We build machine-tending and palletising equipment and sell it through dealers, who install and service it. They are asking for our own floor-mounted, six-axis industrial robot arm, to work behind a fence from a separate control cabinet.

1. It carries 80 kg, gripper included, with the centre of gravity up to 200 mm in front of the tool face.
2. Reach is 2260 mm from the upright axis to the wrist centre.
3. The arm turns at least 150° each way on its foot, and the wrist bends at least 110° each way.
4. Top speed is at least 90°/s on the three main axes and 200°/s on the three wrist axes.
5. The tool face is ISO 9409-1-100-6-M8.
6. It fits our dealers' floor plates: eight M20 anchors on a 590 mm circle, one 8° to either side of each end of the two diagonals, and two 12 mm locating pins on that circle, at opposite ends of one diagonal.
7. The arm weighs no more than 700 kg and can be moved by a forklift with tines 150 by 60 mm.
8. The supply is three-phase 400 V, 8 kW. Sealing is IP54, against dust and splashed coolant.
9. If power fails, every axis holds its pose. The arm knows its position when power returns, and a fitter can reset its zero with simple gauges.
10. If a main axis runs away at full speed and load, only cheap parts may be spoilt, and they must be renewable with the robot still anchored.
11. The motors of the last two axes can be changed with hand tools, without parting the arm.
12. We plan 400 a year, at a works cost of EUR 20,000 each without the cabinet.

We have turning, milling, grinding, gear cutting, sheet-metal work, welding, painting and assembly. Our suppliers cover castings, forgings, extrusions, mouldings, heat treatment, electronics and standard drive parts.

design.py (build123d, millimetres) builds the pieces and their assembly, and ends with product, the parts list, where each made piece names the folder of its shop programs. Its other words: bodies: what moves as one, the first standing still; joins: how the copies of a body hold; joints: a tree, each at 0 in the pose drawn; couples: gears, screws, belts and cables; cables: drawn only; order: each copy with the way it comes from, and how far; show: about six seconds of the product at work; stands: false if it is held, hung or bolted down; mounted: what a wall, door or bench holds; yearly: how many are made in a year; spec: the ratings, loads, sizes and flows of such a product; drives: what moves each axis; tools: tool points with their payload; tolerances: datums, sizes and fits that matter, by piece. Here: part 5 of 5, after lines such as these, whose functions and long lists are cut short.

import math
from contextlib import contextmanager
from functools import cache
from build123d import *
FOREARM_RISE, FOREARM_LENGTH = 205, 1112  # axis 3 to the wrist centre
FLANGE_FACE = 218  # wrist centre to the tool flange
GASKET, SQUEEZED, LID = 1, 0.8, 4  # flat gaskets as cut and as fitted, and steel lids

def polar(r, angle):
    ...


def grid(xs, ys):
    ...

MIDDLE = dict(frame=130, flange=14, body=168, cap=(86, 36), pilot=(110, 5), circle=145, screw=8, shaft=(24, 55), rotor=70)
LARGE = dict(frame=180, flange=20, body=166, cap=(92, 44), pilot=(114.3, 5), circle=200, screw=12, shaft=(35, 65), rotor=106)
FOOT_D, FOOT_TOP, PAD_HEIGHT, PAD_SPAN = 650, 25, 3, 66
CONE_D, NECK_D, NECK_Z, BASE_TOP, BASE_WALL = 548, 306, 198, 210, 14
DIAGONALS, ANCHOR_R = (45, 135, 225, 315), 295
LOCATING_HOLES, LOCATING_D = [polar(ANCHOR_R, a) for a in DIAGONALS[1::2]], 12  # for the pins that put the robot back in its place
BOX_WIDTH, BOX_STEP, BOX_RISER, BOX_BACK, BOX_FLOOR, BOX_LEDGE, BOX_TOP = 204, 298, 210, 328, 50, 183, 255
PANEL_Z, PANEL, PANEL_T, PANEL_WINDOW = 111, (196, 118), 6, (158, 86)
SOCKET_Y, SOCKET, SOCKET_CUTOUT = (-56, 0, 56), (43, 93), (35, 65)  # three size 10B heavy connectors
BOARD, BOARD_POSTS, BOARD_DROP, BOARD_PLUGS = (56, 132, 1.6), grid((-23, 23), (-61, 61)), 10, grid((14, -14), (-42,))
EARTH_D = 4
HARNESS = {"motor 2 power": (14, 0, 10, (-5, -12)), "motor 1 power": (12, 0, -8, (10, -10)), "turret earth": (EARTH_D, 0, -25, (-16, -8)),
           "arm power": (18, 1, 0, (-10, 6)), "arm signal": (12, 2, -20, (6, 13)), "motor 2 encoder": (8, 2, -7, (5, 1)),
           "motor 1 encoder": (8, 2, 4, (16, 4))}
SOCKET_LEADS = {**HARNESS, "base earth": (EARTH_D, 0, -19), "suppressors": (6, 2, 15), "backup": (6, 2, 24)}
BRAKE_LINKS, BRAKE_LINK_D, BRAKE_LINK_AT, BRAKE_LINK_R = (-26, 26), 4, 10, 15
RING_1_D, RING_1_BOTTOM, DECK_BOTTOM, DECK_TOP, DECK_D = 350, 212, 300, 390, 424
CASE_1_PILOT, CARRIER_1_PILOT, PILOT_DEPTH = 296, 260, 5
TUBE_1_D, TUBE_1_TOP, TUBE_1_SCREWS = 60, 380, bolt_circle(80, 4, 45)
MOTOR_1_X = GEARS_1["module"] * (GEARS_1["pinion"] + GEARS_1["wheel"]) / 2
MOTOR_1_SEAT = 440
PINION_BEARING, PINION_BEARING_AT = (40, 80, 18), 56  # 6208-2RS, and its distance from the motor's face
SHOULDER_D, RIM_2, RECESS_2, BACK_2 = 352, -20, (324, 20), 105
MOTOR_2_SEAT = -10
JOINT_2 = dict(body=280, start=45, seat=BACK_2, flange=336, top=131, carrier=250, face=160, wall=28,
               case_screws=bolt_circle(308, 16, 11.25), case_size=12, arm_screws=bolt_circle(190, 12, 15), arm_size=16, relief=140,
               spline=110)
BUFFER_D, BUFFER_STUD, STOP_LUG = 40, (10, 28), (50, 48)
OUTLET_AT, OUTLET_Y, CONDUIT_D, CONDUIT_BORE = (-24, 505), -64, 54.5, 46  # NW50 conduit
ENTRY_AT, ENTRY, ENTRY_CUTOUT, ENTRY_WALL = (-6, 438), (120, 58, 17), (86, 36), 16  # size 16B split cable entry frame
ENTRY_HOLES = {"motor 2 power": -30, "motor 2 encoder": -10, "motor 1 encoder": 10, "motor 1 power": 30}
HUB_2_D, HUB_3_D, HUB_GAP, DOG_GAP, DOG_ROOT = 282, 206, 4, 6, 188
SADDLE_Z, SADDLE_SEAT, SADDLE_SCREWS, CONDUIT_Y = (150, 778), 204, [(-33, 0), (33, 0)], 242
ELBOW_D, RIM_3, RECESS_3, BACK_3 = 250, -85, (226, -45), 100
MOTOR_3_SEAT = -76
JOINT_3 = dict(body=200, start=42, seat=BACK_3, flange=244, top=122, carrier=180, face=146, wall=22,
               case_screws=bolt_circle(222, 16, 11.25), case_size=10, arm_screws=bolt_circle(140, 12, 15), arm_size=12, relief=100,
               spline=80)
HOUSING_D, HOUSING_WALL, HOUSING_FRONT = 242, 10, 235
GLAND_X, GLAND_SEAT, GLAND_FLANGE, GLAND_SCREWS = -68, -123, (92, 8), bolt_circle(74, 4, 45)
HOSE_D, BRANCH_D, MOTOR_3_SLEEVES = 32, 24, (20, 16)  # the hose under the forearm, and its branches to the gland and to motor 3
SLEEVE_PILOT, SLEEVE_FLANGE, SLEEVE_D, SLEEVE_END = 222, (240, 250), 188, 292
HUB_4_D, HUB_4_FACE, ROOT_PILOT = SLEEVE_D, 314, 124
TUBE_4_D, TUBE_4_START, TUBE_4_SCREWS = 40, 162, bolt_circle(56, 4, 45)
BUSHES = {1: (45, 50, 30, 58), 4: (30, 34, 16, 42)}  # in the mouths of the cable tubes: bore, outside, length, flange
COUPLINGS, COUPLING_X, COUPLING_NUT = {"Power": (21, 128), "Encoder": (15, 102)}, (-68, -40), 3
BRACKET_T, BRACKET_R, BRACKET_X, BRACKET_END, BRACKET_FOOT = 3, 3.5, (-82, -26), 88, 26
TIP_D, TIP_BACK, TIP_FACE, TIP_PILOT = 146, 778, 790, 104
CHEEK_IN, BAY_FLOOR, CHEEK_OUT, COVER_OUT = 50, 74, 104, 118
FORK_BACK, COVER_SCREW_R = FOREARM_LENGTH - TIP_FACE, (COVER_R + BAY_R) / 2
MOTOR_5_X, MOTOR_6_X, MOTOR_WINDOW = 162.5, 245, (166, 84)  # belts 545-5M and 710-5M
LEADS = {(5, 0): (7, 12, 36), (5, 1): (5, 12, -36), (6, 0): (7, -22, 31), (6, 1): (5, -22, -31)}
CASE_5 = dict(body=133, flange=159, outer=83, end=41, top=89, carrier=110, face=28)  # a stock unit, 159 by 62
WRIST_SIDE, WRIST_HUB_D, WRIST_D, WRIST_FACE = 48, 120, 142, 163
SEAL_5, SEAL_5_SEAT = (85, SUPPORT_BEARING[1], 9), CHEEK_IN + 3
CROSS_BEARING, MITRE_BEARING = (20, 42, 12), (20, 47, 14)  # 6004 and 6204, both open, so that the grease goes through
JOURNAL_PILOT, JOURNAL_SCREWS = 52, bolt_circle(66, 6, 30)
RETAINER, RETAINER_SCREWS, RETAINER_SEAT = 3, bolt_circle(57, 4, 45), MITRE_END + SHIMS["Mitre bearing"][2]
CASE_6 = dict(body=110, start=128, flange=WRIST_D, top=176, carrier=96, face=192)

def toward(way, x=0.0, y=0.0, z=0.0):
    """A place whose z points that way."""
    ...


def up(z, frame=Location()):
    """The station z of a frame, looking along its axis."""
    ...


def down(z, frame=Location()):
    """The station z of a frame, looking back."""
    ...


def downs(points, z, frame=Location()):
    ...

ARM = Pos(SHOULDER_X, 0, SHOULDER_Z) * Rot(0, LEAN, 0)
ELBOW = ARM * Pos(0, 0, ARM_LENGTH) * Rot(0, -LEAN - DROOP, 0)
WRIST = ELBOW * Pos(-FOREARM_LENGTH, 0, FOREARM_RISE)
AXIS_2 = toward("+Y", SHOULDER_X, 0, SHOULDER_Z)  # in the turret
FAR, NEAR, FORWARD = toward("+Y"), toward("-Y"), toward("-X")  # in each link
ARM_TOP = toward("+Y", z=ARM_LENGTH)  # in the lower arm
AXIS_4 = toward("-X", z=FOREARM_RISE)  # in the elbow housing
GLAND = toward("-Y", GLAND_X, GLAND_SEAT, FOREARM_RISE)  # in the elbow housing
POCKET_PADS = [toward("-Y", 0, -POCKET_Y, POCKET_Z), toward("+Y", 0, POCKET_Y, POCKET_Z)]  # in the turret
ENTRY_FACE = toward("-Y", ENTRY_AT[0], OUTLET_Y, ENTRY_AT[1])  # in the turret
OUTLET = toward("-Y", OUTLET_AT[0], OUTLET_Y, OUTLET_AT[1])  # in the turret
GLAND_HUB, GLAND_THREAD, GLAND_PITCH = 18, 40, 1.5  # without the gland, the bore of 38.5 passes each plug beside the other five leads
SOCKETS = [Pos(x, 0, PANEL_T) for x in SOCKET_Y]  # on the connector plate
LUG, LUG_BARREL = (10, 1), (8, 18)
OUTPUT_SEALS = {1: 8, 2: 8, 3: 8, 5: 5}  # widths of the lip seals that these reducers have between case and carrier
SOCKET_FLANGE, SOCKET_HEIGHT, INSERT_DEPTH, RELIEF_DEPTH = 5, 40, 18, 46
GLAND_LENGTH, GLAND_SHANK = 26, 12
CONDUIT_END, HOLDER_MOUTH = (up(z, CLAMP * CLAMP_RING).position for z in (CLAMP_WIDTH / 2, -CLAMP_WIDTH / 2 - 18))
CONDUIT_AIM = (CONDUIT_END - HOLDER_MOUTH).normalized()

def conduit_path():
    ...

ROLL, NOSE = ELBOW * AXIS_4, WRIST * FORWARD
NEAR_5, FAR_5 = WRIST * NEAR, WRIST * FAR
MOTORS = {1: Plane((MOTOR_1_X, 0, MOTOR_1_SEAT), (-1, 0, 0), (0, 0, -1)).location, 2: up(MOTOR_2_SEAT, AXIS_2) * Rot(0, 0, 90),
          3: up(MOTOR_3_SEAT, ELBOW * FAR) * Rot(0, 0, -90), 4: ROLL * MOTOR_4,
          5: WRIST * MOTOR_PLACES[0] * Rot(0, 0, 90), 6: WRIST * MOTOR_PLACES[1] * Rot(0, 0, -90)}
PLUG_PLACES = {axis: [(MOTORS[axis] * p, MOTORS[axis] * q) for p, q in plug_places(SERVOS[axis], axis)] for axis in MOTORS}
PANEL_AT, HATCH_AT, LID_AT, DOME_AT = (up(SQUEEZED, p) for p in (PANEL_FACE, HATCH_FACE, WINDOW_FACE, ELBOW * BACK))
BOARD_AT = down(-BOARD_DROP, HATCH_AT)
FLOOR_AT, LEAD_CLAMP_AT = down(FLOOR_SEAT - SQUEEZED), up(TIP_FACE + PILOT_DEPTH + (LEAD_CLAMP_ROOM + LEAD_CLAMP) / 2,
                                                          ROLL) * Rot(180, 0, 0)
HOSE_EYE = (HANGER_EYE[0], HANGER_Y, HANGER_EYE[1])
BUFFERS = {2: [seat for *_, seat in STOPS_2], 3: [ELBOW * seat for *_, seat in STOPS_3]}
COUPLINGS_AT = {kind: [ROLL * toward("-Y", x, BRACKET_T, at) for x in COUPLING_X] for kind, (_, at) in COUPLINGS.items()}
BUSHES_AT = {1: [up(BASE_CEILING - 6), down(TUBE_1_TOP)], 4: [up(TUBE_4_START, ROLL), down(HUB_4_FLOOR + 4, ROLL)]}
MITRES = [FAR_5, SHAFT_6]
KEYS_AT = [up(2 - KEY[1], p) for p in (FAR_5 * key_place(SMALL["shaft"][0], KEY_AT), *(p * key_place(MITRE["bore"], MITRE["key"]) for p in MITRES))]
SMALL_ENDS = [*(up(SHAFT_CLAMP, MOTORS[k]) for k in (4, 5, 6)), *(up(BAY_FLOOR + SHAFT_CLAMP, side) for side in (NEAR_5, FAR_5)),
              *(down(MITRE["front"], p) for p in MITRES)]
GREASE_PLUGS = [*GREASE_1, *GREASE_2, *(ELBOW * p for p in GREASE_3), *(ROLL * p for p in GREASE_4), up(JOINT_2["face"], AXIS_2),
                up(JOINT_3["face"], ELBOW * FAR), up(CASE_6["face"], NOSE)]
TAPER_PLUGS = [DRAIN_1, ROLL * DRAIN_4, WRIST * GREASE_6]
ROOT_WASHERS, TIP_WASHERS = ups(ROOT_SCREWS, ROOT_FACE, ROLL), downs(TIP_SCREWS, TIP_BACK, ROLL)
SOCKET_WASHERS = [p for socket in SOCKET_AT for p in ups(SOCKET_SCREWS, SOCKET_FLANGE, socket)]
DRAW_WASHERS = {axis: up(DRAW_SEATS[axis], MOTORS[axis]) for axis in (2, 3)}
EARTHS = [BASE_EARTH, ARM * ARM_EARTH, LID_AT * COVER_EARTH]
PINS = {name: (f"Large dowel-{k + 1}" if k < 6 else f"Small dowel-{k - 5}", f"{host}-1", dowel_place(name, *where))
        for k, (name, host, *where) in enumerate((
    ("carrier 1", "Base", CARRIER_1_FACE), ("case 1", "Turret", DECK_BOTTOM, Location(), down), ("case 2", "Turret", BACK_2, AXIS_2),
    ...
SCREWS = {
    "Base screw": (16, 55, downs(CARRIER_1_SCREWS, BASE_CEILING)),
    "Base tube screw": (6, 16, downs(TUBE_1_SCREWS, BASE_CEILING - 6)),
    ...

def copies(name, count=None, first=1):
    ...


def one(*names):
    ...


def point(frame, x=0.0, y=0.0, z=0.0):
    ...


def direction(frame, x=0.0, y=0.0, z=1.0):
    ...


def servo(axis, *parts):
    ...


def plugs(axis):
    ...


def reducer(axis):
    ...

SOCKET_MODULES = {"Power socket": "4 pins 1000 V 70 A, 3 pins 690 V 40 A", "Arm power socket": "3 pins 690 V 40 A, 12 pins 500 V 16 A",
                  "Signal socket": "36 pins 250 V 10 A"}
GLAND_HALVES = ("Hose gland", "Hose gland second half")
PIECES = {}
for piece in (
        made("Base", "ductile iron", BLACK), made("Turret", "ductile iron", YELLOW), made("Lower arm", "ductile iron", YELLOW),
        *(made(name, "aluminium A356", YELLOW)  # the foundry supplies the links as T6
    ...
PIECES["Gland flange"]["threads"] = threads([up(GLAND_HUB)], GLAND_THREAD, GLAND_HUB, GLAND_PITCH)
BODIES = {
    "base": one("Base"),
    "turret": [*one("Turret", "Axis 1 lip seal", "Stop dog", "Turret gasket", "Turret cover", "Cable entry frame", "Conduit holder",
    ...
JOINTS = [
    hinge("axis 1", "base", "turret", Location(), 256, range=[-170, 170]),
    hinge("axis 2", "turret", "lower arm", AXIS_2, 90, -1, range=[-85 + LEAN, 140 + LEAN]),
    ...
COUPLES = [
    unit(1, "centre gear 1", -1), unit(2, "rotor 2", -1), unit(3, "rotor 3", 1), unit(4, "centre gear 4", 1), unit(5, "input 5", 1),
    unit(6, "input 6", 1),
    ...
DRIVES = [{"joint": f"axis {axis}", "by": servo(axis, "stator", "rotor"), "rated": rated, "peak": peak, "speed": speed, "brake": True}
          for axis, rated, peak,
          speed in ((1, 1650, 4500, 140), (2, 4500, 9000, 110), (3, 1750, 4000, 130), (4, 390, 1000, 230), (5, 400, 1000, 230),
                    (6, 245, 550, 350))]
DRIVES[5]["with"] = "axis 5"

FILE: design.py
JOINS = [["Corrugated conduit-1", "Conduit fitting-1", "clamp"]] + [[a, b, "press"] for a, b in (
    ("Axis 1 lip seal-1", "Turret-1"), ("Axis 2 lip seal-1", "Turret-1"), ("Axis 3 lip seal-1", "Elbow housing-1"),
    ("Axis 4 lip seal-1", "Axis 4 sleeve-1"), ("Axis 4 tube seal-1", "Axis 4 gear case-1"), ("Axis 5 lip seal-1", "Fork-1"),
    ("Axis 6 lip seal-1", "Nose ring-1"), *(one(f"Reducer {axis} output seal", f"Reducer {axis} case") for axis in OUTPUT_SEALS),
    ("Earth stud-1", "Turret cover-1"), ("Hanger grommet-1", "Hanger-1"),
    *((c, f"Axis {axis} cable tube-1") for axis in BUSHES for c in copies(f"Axis {axis} tube bush", 2)),
    ("Pinion bearing inner ring-1", "Axis 1 pinion-1"), ("Cross shaft lip seal-1", "Journal-1"), ("Support bearing inner ring-1", "Journal-1"),
    *((c, "Cross shaft-1") for c in one("Cross bearing inner ring", "Pulley bearing inner ring")),
    *((c, "Axis 6 input shaft-1") for c in copies("Mitre bearing inner ring", 2)),
    *(pin[:2] for pin in PINS.values()), *((c, "Battery lid-1") for c in copies("Standoff", 4)))]


def seats(datum, *bores):
    """Bores that are held to H7, each by its place, diameter and position; datum: a point on the face where the piece seats.
    The first bore is the second datum, so that the others are held in line with it."""
    (first, d, _), *_ = bores
    return {"general": "ISO 2768-mK", "datums": [datum, point(first, d / 2, 0, -2)],
            "features": [{"at": point(place, z=-2), "d": d, "size": "H7", "position": position, "ra": 1.6} for place, d, position in bores]}


TOLERANCES = {
    "Base": seats([*polar(FOOT_D / 2 - 15, DIAGONALS[0]), 0], (up(BASE_TOP), CARRIER_1_PILOT, 0.15),
                  *((p, LOCATING_D, 0.15) for p in downs(LOCATING_HOLES, 0))),
    "Turret": seats([0, RING_1_D / 2, DECK_BOTTOM], (up(BACK_2, AXIS_2), JOINT_2["body"], 0.15),
                    (down(MOTOR_2_SEAT, AXIS_2), LARGE["pilot"][0], 0.08), (down(DECK_BOTTOM), CASE_1_PILOT, 0.08),
                    (Pos(MOTOR_1_X, 0, MOTOR_1_SEAT), MIDDLE["pilot"][0], 0.08),
                    (Pos(MOTOR_1_X, 0, MOTOR_1_SEAT - PINION_BEARING_AT), PINION_BEARING[1], 0.08)),
    "Lower arm": seats([0, JOINT_2["face"], 115], (down(JOINT_2["top"] + HUB_GAP, FAR), JOINT_2["carrier"], 0.1),
                       (down(JOINT_3["top"] + HUB_GAP, ARM_TOP), JOINT_3["carrier"], 0.15)),
    "Elbow housing": seats([0, BACK_3, -110], (up(BACK_3, FAR), JOINT_3["body"], 0.1), (down(MOTOR_3_SEAT, FAR), MIDDLE["pilot"][0], 0.06),
                           (up(HOUSING_FRONT, AXIS_4), SLEEVE_PILOT, 0.15)),
    "Fork": seats([FORK_BACK, 0, 56], (up(BAY_FLOOR, NEAR), CASE_5["body"], 0.1), (up(BAY_FLOOR, FAR), SEAL_5[1], 0.08),
                  (toward("+X", FORK_BACK), TIP_PILOT, 0.15)),
    "Wrist body": seats([0, -CASE_5["face"], 20], (up(CASE_5["face"] + 6, NEAR), CASE_5["carrier"], 0.05),
                        (up(WRIST_SIDE, FAR), JOURNAL_PILOT, 0.05), (up(WRIST_FACE, FORWARD), CASE_6["body"], 0.05),
                        (up(RETAINER_SEAT, FORWARD), MITRE_BEARING[1], 0.05)),
}


# ---------------------------------------------------------------- order of assembly
def put(names, frame=Location(), travel=60, sense=1):
    return {"put": [names] if isinstance(names, str) else names, "from": direction(frame, z=sense), "travel": travel}


def start(names):
    return {"put": [names] if isinstance(names, str) else names}


def drive_in(name, count=None, first=1):
    _, length, places = SCREWS[name]
    return put(copies(name, count, first), places[first - 1], length + 5)


def from_the_side(names, places, length):
    """Washers and screws behind a flange of the forearm come in from the side, and then go straight along the tube."""
    outward = [direction(ROLL, *tuple((ROLL.inverse() * p).position)[:2], 0) for p in places]
    return [{"put": [copy], "path": [[length * v for v in direction(p)], [150 * v for v in out]]} for copy, p, out in zip(names, places, outward)]


def flange_screws(name, first):
    _, length, places = SCREWS[name]
    return from_the_side(copies("Forearm washer", len(places), first), places, 10) + from_the_side(copies(name), places, length + 3)


def press_in(name):
    dowel, _, place = PINS[name]
    return put(dowel, place, 20)


def group(name, *steps):
    return {"group": name, "steps": list(steps)}


def plug_in(axis):
    return [put(copy, place, 15) for copy, (place, _) in zip(plugs(axis), PLUG_PLACES[axis])]


def bearing(name, k):
    return [f"{name} bearing {half} ring-{k}" for half in ("inner", "outer")]


def end_clamp(k):
    return [put(f"Shaft end washer-{k}", SMALL_ENDS[k - 1], 20), drive_in("Shaft end screw with thread lock", 1, k)]


def big_motor(axis, shaft):
    washer = [put(f"Draw screw washer-{axis - 1}", MOTORS[axis], 30)] if axis in DRAW_WASHERS else []
    return group(f"motor {axis}", start(servo(axis)), put(shaft, MOTORS[axis], 80), *washer,
                 drive_in(f"Draw screw {axis} with thread lock"))


def stretch_on(name):
    return {"put": one(f"{name} O-ring"), "in_place": "opened"}


def ringed_reducer(axis, *steps):
    return group(f"reducer {axis}", start(reducer(axis)), stretch_on(f"Reducer {axis}"), *steps)


def ringed_tube(axis, *steps):
    return group(f"tube {axis}", start(f"Axis {axis} cable tube-1"), stretch_on(f"Axis {axis} tube"), *steps)


def bush_in(axis, k, travel=40):
    return put(f"Axis {axis} tube bush-{k}", BUSHES_AT[axis][k - 1], travel, -1)


def plug_up(k):
    return put(f"Grease plug-{k}", GREASE_PLUGS[k - 1], 60)


def taper_in(k):
    return put(f"Taper plug-{k}", TAPER_PLUGS[k - 1], 20)


def buffers_in(axis):
    return [put(f"Axis {axis} stop buffer-{k + 1}", seat, BUFFER_STUD[1] + 5) for k, seat in enumerate(BUFFERS[axis])]

def mitre_on(k, hand):
    """A mitre gear with its shim, its key and its end screw."""
    return [put(f"Mesh shim-{k}", MITRES[k - 1], 20, -1), put(f"Key-{k + 1}", KEYS_AT[k], 10),
            put(f"{hand} mitre gear-1", MITRES[k - 1], 30, -1), *end_clamp(k + 5)]


def earth(k):
    return [put(f"Earth lug-{k}", EARTHS[k - 1], 20), drive_in("Earth screw", 1, k)]


def wrist_motor(axis):
    k = axis - 4
    return group(f"motor {axis}", start(servo(axis)), put(f"Motor plate-{k}", MOTORS[axis], 50),
                 drive_in("Wrist motor screw", 4, 4 * k - 3),
                 put(f"Motor pulley-{k}", MOTORS[axis], 50), *end_clamp(k + 1))


def from_behind(name, travel):
    """Two parts of the couplings come in through the elbow cover's opening, and then go straight to the bracket."""
    return {"put": copies(name, 2), "path": [[travel * v for v in direction(COUPLINGS_AT["Power"][0])], [-260 * v for v in direction(ROLL)]]}


UP, JOINT_3_AXIS = Location(), ELBOW * FAR
MITRE_LEAD = -216  # the cross shaft turns a little as its spiral teeth slide into mesh
ORDER = [
    group("turret", start("Turret-1"), press_in("case 1"), press_in("case 2"), put("Axis 1 lip seal-1", UP, 80, -1),
          group("reducer 1", start(reducer(1)), put("Reducer 1 O-ring-1"), put("Axis 1 centre gear-1"),
                drive_in("Centre gear 1 screw with thread lock")),
          put("@reducer 1", UP, 80, -1), drive_in("Ring screw"), put("Stop dog-1", UP, 100, -1), drive_in("Dog screw")),
    group("foot", start("Base-1"), press_in("carrier 1"), put("Stop pin-1", UP, 120), drive_in("Stop pin screw"), put("Drain O-ring-1"),
          taper_in(1), put("@turret", UP, 100), drive_in("Base screw"),
          ringed_tube(1, bush_in(1, 1), bush_in(1, 2)), put("@tube 1", UP, 400, -1), drive_in("Base tube screw"),
          *earth(1), put("Floor gasket-1", FLOOR_AT, 30), put("Floor plate-1", FLOOR_AT, 30), drive_in("Floor screw with thread lock")),
    start("@foot"),
    group("pinion", start("Axis 1 pinion-1"), put(bearing("Pinion", 1), UP, 80)),
    put("Motor 1 O-ring-1"), big_motor(1, "@pinion"), put("@motor 1", UP, 140), drive_in("Motor 1 screw"), *plug_in(1),
    ringed_reducer(2, plug_up(7), press_in("carrier 2")),
    put("@reducer 2", AXIS_2, 90), drive_in("Reducer 2 screw"), put("Axis 2 lip seal-1", AXIS_2, 50, -1),
    big_motor(2, "Axis 2 input shaft-1"), put("@motor 2", AXIS_2, 150, -1), drive_in("Motor 2 screw"), *plug_in(2),
    *map(plug_up, (1, 2, 3)), *buffers_in(2), put("Cable entry frame-1", ENTRY_FACE, 25), drive_in("Entry frame screw"),
    group("turret cover", start("Turret cover-1"), put("Earth stud-1", LID_AT, 20), put("Earth lug-3", EARTHS[2], 20),
          put("Earth nut-1", EARTHS[2], 15)),
    put("Turret gasket-1", AXIS_2), put("@turret cover", AXIS_2), drive_in("Turret cover screw"),
    put("Conduit holder-1", AXIS_2), drive_in("Holder screw with thread lock"), put("Conduit fitting-1", OUTLET, 30),
    drive_in("Fitting screw with thread lock"), {"put": one("Corrugated conduit"), "in_place": "threaded"},
    put("Lower arm-1", AXIS_2, 80), drive_in("Shoulder screw"),
    group("elbow", start("Elbow housing-1"), press_in("case 3"), press_in("gear case"), ringed_reducer(3, plug_up(8)),
          put("@reducer 3", JOINT_3_AXIS, 90), drive_in("Reducer 3 screw"), press_in("carrier 3"),
          put("Axis 3 lip seal-1", JOINT_3_AXIS, 50, -1), big_motor(3, "Axis 3 input shaft-1"), put("@motor 3", JOINT_3_AXIS, 180, -1),
          drive_in("Motor 3 screw"), *plug_in(3), plug_up(4), *buffers_in(3)),
    put("@elbow", JOINT_3_AXIS, 80, -1), drive_in("Elbow screw"), *earth(2),
    group("gear case", start("Axis 4 gear case-1"), put("Axis 4 tube seal-1", ROLL), stretch_on("Gear case"), *map(plug_up, (5, 6)),
          put("Motor 4 O-ring-1", ROLL, 20, -1),
          group("motor 4", start(servo(4)), put("Axis 4 pinion-1", MOTORS[4]), *end_clamp(1)), put("@motor 4", ROLL, 60, -1),
          drive_in("Motor 4 screw"), put("Coupling bracket-1", ROLL, 30, -1), drive_in("Bracket screw with thread lock")),
    put("@gear case", ROLL, 240), drive_in("Gear case screw"),
    group("sleeve", start("Axis 4 sleeve-1"), stretch_on("Sleeve"), put("Axis 4 lip seal-1", ROLL, 30)),
    ringed_reducer(4, put("Axis 4 centre gear-1", ROLL, 30, -1), drive_in("Centre gear 4 screw with thread lock"), press_in("carrier 4")),
    put("@reducer 4", ROLL, 80), put("@sleeve", ROLL, 80), drive_in("Sleeve screw"),
    group("hub", start("Forearm hub-1"), press_in("root")),
    put("Hub drain O-ring-1", ROLL, 20), put("@hub", ROLL, 30), drive_in("Hub screw"), taper_in(2),
    ringed_tube(4, bush_in(4, 2)), put("@tube 4", ROLL, 170),
    drive_in("Hub tube screw"), bush_in(4, 1, 200),
    # the harness's six ends come in through the open gland flange, and are fixed from behind; then the gland is shut round the hose
    put("Gland flange-1", ELBOW * GLAND, 30), drive_in("Gland screw"), put(plugs(4), ROLL, 200, -1),
    *(from_behind(f"{kind} coupling {part}", travel) for kind in COUPLINGS for part, travel in (("socket", -14), ("nut", 11), ("plug", 8))),
    put(one(*GLAND_HALVES), ELBOW * GLAND, 20),
    group("wrist body", start("Wrist body-1"), press_in("carrier 5"), taper_in(3),
          group("shaft 6", start("Axis 6 input shaft-1"), put(bearing("Mitre", 2), NOSE, 50, -1), put(bearing("Mitre", 1), NOSE, 50, -1),
                *mitre_on(2, "Right")),
          put("@shaft 6", NOSE, 170), put("Mitre bearing shim-1", NOSE, 120), put("Mitre retainer-1", NOSE, 120),
          drive_in("Retainer screw with thread lock"), press_in("case 6"), ringed_reducer(6, plug_up(9)), put("@reducer 6", NOSE),
          group("nose", start("Nose ring-1"), put("Axis 6 lip seal-1", NOSE, 30, -1)), put("Nose O-ring-1", NOSE), put("@nose", NOSE),
          drive_in("Nose screw with thread lock"), press_in("carrier 6"), put("Tool flange-1", NOSE), drive_in("Flange screw with thread lock")),
    group("journal", start("Journal-1"), put(bearing("Support", 1), FAR_5, 30), stretch_on("Journal"),
          group("cross shaft", start("Cross shaft-1"), put(bearing("Cross", 1), FAR_5, 40, -1)),
          put("@cross shaft", FAR_5, 70), put("Cross shaft lip seal-1", FAR_5), put(bearing("Pulley", 1), FAR_5), *mitre_on(1, "Left")),
    group("wrist", start("Fork-1"), press_in("tip"), put("Axis 5 lip seal-1", FAR_5), put("@wrist body", NOSE, 200), ringed_reducer(5),
          put("@reducer 5", NEAR_5, 90), drive_in("Reducer 5 screw with thread sealant"), drive_in("Wrist body screw"),
          {**put("@journal", FAR_5, 100), "lead": MITRE_LEAD, "at": point(FAR_5)}, put("Cross bearing shim-1", FAR_5),
          put("Journal retainer-1", FAR_5), drive_in("Journal screw"), put("Pulley spacer-1", FAR_5), put("Key-1", KEYS_AT[0], 10),
          put("Driven pulley-2", FAR_5, 30), *end_clamp(5), put("Driven pulley-1", NEAR_5, 30), *end_clamp(4),
          wrist_motor(6), put("@motor 6", FAR_5, 190), put(copies("Motor plate washer", 4, 5), FAR_5, 30),
          drive_in("Motor plate screw with thread lock", 4, 5),
          wrist_motor(5), put("@motor 5", NEAR_5, 190), put(copies("Motor plate washer", 4), NEAR_5, 30),
          drive_in("Motor plate screw with thread lock", 4), *plug_in(5), *plug_in(6),
          {"put": one("Axis 5 belt"), "in_place": "wound"}, {"put": one("Axis 6 belt"), "in_place": "wound"},
          put("Wrist cable clamp-1", ROLL, 30, -1), put("Forearm tube-1", ROLL, 30, -1),
          *flange_screws("Fork screw", len(ROOT_WASHERS) + 1),
          *(step for k, side in enumerate((NEAR_5, FAR_5))
            for step in (put(f"Wrist gasket-{k + 1}", side, 30), put(f"Wrist cover-{k + 1}", side, 30),
                         drive_in("Wrist cover screw", 10, 10 * k + 1)))),
    put("@wrist", ROLL, 40), *flange_screws("Root screw", 1),
    put("Hanger-1", ROLL, 30), drive_in("Hanger screw with thread lock"), put("Hanger grommet-1", AXIS_2, 15),
    put("Elbow gasket-1", DOME_AT), put("Elbow cover-1", DOME_AT), drive_in("Elbow cover screw"),
    put(["Conduit clamp-1", "Conduit clamp-3"], AXIS_2, 130), put(["Conduit clamp-2", "Conduit clamp-4"], AXIS_2, 100),
    drive_in("Clamp screw"),
    group("connector plate", start("Connector plate-1"), put(copies("Socket gasket", len(SOCKETS)), PANEL_AT, 30),
          put(one(*SOCKET_MODULES), PANEL_AT, 60), put(copies("Socket screw washer", len(SOCKET_WASHERS)), PANEL_AT, 10),
          drive_in("Socket screw")),
    put("Connector gasket-1", PANEL_AT, 30), put("@connector plate", PANEL_AT, 60), drive_in("Connector plate screw"),
    group("battery lid", start("Battery lid-1"), put(copies("Standoff", 4), UP, 20), put("Battery board-1", UP, 20, -1),
          drive_in("Board screw")),
    put("Lid gasket-1", UP, 30), put("@battery lid", UP, 60), drive_in("Battery lid screw"),
    *(put(f"Forklift pocket-{k + 1}", pad, 30) for k, pad in enumerate(POCKET_PADS)), drive_in("Pocket screw with thread lock", 4),
    drive_in("Pocket screw with thread lock", 4, 5),
]


# ---------------------------------------------------------------- cables
def via(body, frame, at, way=None):
    return [body, point(frame, *at), *([direction(frame, *way)] if way else [])]


def cable(d, *through, finish="black rubber"):
    return {"d": d, "finish": finish, "through": [p for part in through for p in (part if isinstance(part[0], list) else [part])]}


def run(body, frame, *points):
    """Points on one body, each heading from its neighbour before to its neighbour after."""
    return [via(body, frame, p[:3], p[3:] or Vector(*after[:3]) - Vector(*before[:3]))
            for before, p, after in zip(points[:1] + points, points, points[1:] + points[-1:])]


def into_plug(body, axis, which):
    return via(body, PLUG_PLACES[axis][which][1], (0, 0, 0), (0, 0, -1))


# Supply, from the controller's cabinet, which holds the six drives and the two-channel stop circuit that cuts them and drops the brakes:
#   motor rails, 3 x 400 V from drives 1 to 6: 9, 16, 9, 3, 3 and 3 A rated, and 24, 43, 24, 8, 8 and 8 A for a fraction of a second, on
#     cores of 1.5, 4, 1.5 and three times 0.5 mm2. Power socket: motor 2 on 70 A pins to an M40 plug, motor 1 on 40 A pins to an M23 plug.
#     Arm power socket and lead: motor 3 on 40 A pins to an M23 plug, motors 4 to 6 on 16 A pins to M17 plugs
#   brake rail, 24 V, 3.5 A in all, fused at 5 A in the cabinet; one switched line for each brake, with a two-way suppressor on the
#     battery board so that it shuts quickly; signal socket, suppressor lead, board, backup lead, then a link behind the sockets to
#     each power socket, where its cores join the motors' power leads
#   encoder rail, 5 V 1.5 A, with one RS-485 pair and one thermistor pair for each motor; signal socket, then each motor's encoder lead
#   backup rail, 3.6 V under 1 mA from the cell on the battery board, through 150 ohms and a diode for each encoder, which gets 3.3 V;
#     backup lead to the back of the signal socket, then the encoder leads
#   earth, from the power sockets: its own wire and lug for the base, the turret's cover and the lower arm; the turret, the elbow
#     and the forearm through the earth cores of the motors, whose housings are screwed to bare metal
# The cabinet's breakers and the drives' current limits protect the motor rails.
# The harness runs unbroken from the sockets to motors 1 to 4 and to the couplings in the elbow, where the wrist's four leads are
# plugged in. It is fitted with its plugs on: the sockets' modules pass down the tube of axis 1, and are then clipped into their frames.
SOCKET_BACK = BOX_BACK + 2 * SQUEEZED + PANEL_T - INSERT_DEPTH


def from_socket(lead):
    _, k, high, *_ = SOCKET_LEADS[lead]
    return run("base", UP, *((x, SOCKET_Y[k], PANEL_Z + high, -1, 0, 0) for x in (SOCKET_BACK, SOCKET_BACK + INSERT_DEPTH - RELIEF_DEPTH - 2)))


def harness(lead, *through, **more):
    """A lead from its socket up through axis 1, and on from there."""
    d, _, _, (x, y) = HARNESS[lead]
    return cable(d, from_socket(lead), run("base", UP, (70 + x, 1.6 * y, 92 - x, -1, 0, 0), (x, y, 160, 0, 0, 1), (x, y, 300, 0, 0, 1)),
                 run("turret", UP, (x, y, TUBE_1_TOP + 2, 0, 0, 1)), *through, **more)


def to_motor(axis, which, *points):
    """A lead to motor 1 or 2, out through the turret's entry frame."""
    lead = f"motor {axis} {('power', 'encoder')[which]}"
    frame = run("turret", ENTRY_FACE, *((ENTRY_HOLES[lead], 0, z, 0, 0, 1) for z in (-2, ENTRY[2])))
    return harness(lead, frame, run("turret", UP, *points), into_plug("turret", axis, which))


def to_arm(lead, rise):
    """A lead along the fixed conduit, so much above its middle."""
    path = conduit_path()
    return harness(lead, run("turret", UP, (OUTLET_AT[0], 12, 448 + rise, 0, 0, 1), (OUTLET_AT[0], OUTLET_Y + 14, OUTLET_AT[1] + rise, 0, -1, 0)),
                   [via("turret", Pos(0, 0, rise), path @ (k / 10), path % (k / 10)) for k in range(11)],
                   via("turret", Pos(0, 0, rise), CONDUIT_END, CONDUIT_AIM))


def into_lug(body, k):
    return via(body, EARTHS[k], (LUG_BARREL[1], 0, 3), (-1, 0, 0))


def to_board(lead, k, *points):
    """A lead to the battery board. It lies in a loop under the hatch, so that the lid can be lifted 150 and turned over with the plugs in."""
    return cable(SOCKET_LEADS[lead][0], from_socket(lead), run("base", UP, *points), via("base", BOARD_AT, (*BOARD_PLUGS[k], 12), (0, 0, -1)))


def brake_link(k, high):
    """The brakes' cores, from the back of the signal socket across to the back of a power socket."""
    side, r = BRAKE_LINK_AT, BRAKE_LINK_R
    start, end, z = SOCKET_Y[2] - side, SOCKET_Y[k] + side, PANEL_Z + high
    return cable(BRAKE_LINK_D, run("base", UP, (SOCKET_BACK, start, z, -1, 0, 0), (SOCKET_BACK - r, start - r, z, 0, -1, 0),
                                   (SOCKET_BACK - r, end + r, z, 0, -1, 0), (SOCKET_BACK, end, z, 1, 0, 0)))


def from_gland(y, z):
    """A lead's place in the gland, whose hose it leaves there."""
    return run("elbow", ELBOW * GLAND, *((y, z, at, 0, 0, -1) for at in (GLAND_HUB + GLAND_LENGTH, 0)))


def to_coupling(which, k, lane):
    """From the gland, under the bracket and up into a socket."""
    (kind, (d, at)), x = list(COUPLINGS.items())[which], COUPLING_X[k]
    back, r = BRACKET_T + 1.4 * d, 27 - 5 * which
    return cable(LEADS[5, which][0], from_gland(*lane), run("elbow", ROLL, (x, back, at - 2 * r, 0, 1, 0), (x, back + r, at - r, 0, 0, 1)),
                 via("elbow", COUPLINGS_AT[kind][k], (0, 0, -1.4 * d), (0, 0, 1)))


def wrist_lead(axis, which):
    """From its coupling through axis 4, the clamp, and past the motors to a plug."""
    (d, across, high), (kind, (size, at)), k = LEADS[axis, which], list(COUPLINGS.items())[which], axis - 5
    x, y, side = 5 - 10 * k, 10 * which - 5, 1 - 2 * which
    past = [(MOTOR_6_X + 38, across + 3, side * 46, -1, 0.1, side * 0.25), (MOTOR_6_X - 40, 36, side * 54, -1, 0.3, 0)] if axis == 5 else []
    return cable(d, via("elbow", COUPLINGS_AT[kind][k], (0, 0, BRACKET_T + COUPLING_NUT + 1.4 * size), (0, 0, 1)),
                 run("elbow", ROLL, ((COUPLING_X[k] + x) / 2, -68, at - 20, 1, 0, -0.5 - 0.6 * k), (x, y - 36, at - 38, 0, 1, 0.1),
                     (x, y, TUBE_4_START - 6, 0, 0, 1)),
                 run("forearm", ROLL, (x, y, HUB_4_FACE + 2, 0, 0, 1)),
                 run("forearm", WRIST, (FORK_BACK, across, high, -1, 0, 0), (FORK_BACK - 9, across, high, -1, 0, 0), *past),
                 into_plug("forearm", axis, which))


EARTH_GREEN = "#9bbf30 plastic"
HOSE_FORK = (-238, -135, 38, 0.6, -0.8, 0.2)  # the leads of motor 3 leave the hose here, in a moulded breakout
CABLES = [
    cable(EARTH_D, from_socket("base earth"), run("base", UP, (180, -60, 106, -1, 0, 0.4), (*polar(125, -30), 152, -0.8, 0.4, 0.5)),
          into_lug("base", 0), finish=EARTH_GREEN),
    harness("turret earth", run("turret", UP, (-48, 30, 425, -0.5, 0.8, 0.4), (-36, 88, 446, 0.7, 0.7, 0)), into_lug("turret", 2),
            finish=EARTH_GREEN),
    cable(EARTH_D, run("lower arm", ARM, (0, CONDUIT_Y - 18, SADDLE_Z[1] + 20, 0, 0, 1), (0, 186, 880)), into_lug("lower arm", 1),
          finish=EARTH_GREEN),
    to_board("suppressors", 0, (244, 40, 152, -0.2, -0.8, 0.6), (235, -40, 166, 0, -1, 0.1), (262, -67, 170, 1, 0, 0.1),
             (289, -40, 174, 0, 1, 0.1), (276, 18, 200, -0.1, 1, 0.3)),
    to_board("backup", 1, (262, 54, 160, 0, -0.2, 1), (274, 22, 185, 0.4, -1, 0.1), (289, -40, 188, 0, -1, 0.1), (262, -67, 192, -1, 0, 0.1),
             (235, -40, 196, 0, 1, 0.1), (246, 18, 204, 0.1, 1, 0.1)),
    *(brake_link(k, high) for k, high in enumerate(BRAKE_LINKS)),
    # motors 2 and 1
    to_motor(2, 0, (-85, -126, 424, -1, 0, -0.4), (-195, -130, 392, -1, 0, 0)),
    to_motor(2, 1, (-80, -146, 444, -1, 0, 0), (-195, -166, 462, -1, -0.4, 0.1)),
    to_motor(1, 1, (22, -128, 485, 0.3, 0, 1), (75, -85, 590, 0.2, 0.6, 1)), to_motor(1, 0, (40, -122, 480, 0.2, 0, 1)),
    # The arm's two leads in the fixed conduit, then the free length of that conduit, which leads through the lower arm. Its loop is 960
    # long from the holder to the first clamp: it stays slack, and 14 or more clear of the arm, over the whole range of axis 2.
    to_arm("arm power", -7), to_arm("arm signal", 10),
    cable(CONDUIT_D - 1, run("turret", UP, (*CONDUIT_END, *CONDUIT_AIM), (-235, 236, 288, 0.4, 1, -0.1), (-230, 440, 400, -0.2, 0.4, 1)),
          run("lower arm", ARM, (-10, 400, -70, -0.4, -0.8, 0.6), (0, CONDUIT_Y, SADDLE_Z[0] - 13, 0, 0, 1), (0, CONDUIT_Y, 450, 0, 0, 1),
              (0, CONDUIT_Y, SADDLE_Z[1] + 20, 0, 0, 1))),
    # The hose from there under the forearm, its branch to the elbow's gland, and the two leads of motor 3. Its loop rises behind the
    # elbow and is 750 long from the clamp to the hanger, for bends of three diameters' radius over the whole range of axis 3.
    # A slit wear sleeve, 2 thick, is wrapped round that loop, and isn't drawn
    cable(HOSE_D, run("lower arm", ARM, (0, CONDUIT_Y, SADDLE_Z[1] + 20, 0, 0, 1), (-10, 286, 950, -0.6, 0.3, 0.9)),
          run("elbow", ELBOW, (-75, 260, 180, -0.9, -0.6, 0.2), (-244, 150, 84, -0.7, -0.5, -0.4), (*HOSE_EYE, 0, -1, 0), HOSE_FORK)),
    cable(BRANCH_D, run("elbow", ELBOW, HOSE_FORK, (-175, -205, 78), (-105, -252, 142), (-72, -228, 197),
                        (GLAND_X, GLAND_SEAT - GLAND_HUB - GLAND_LENGTH, FOREARM_RISE, 0, 1, 0))),
    cable(MOTOR_3_SLEEVES[0], run("elbow", ELBOW, HOSE_FORK, (-160, -190, 78), (-85, -196, 135)), into_plug("elbow", 3, 0)),
    cable(MOTOR_3_SLEEVES[1], run("elbow", ELBOW, HOSE_FORK, (-165, -222, 62), (-85, -258, 104)), into_plug("elbow", 3, 1)),
    # motors 4, 5 and 6
    *(cable(LEADS[5, which][0], from_gland(*lane), into_plug("elbow", 4, which)) for which, lane in enumerate(((2, 7), (8, 2)))),
    *(to_coupling(which, k, lane) for (which, k), lane in zip(grid((0, 1), (0, 1)), ((-6, -4), (-6, 4), (1, -8), (6, -4)))),
    *(wrist_lead(axis, which) for axis, which in LEADS),
]

product = {
    "name": "Six-axis industrial robot arm, 80 kg, 2260 mm",
    "yearly": 400,
    "pieces": PIECES, "bodies": BODIES, "joins": JOINS, "joints": JOINTS, "couples": COUPLES, "drives": DRIVES,
    "tools": [{"on": "Tool flange-1", "at": point(NOSE, z=FLANGE_FACE), "payload_kg": 80}],
    "tolerances": TOLERANCES, "cables": CABLES, "order": ORDER,
    "show": [{"move": {"axis 1": -40, "axis 2": 60, "axis 3": -20, "axis 5": 40}, "seconds": 1.4},
             {"move": {"axis 1": -20, "axis 2": 15, "axis 3": -35, "axis 4": 60, "axis 5": 60, "axis 6": 90}, "seconds": 1.1},
             {"move": {"axis 1": 135, "axis 2": 30, "axis 3": -30, "axis 4": -60, "axis 6": -180}, "seconds": 1.7},
             {"move": {"axis 2": 62, "axis 3": -22, "axis 4": 0, "axis 5": 40}, "seconds": 0.9},
             {"move": {"axis 1": 0, "axis 2": 0, "axis 3": 0, "axis 5": 0, "axis 6": 0}, "seconds": 1.5}],
    "stands": False, "mounted": ["Base-1"],
    "spec": {"grams": 570000, "volts": 400, "watts": 8000, "ip": 54, "mates": [["Tool flange-1", "PCD 100"], ["Base-1", "PCD 590"]]},
}
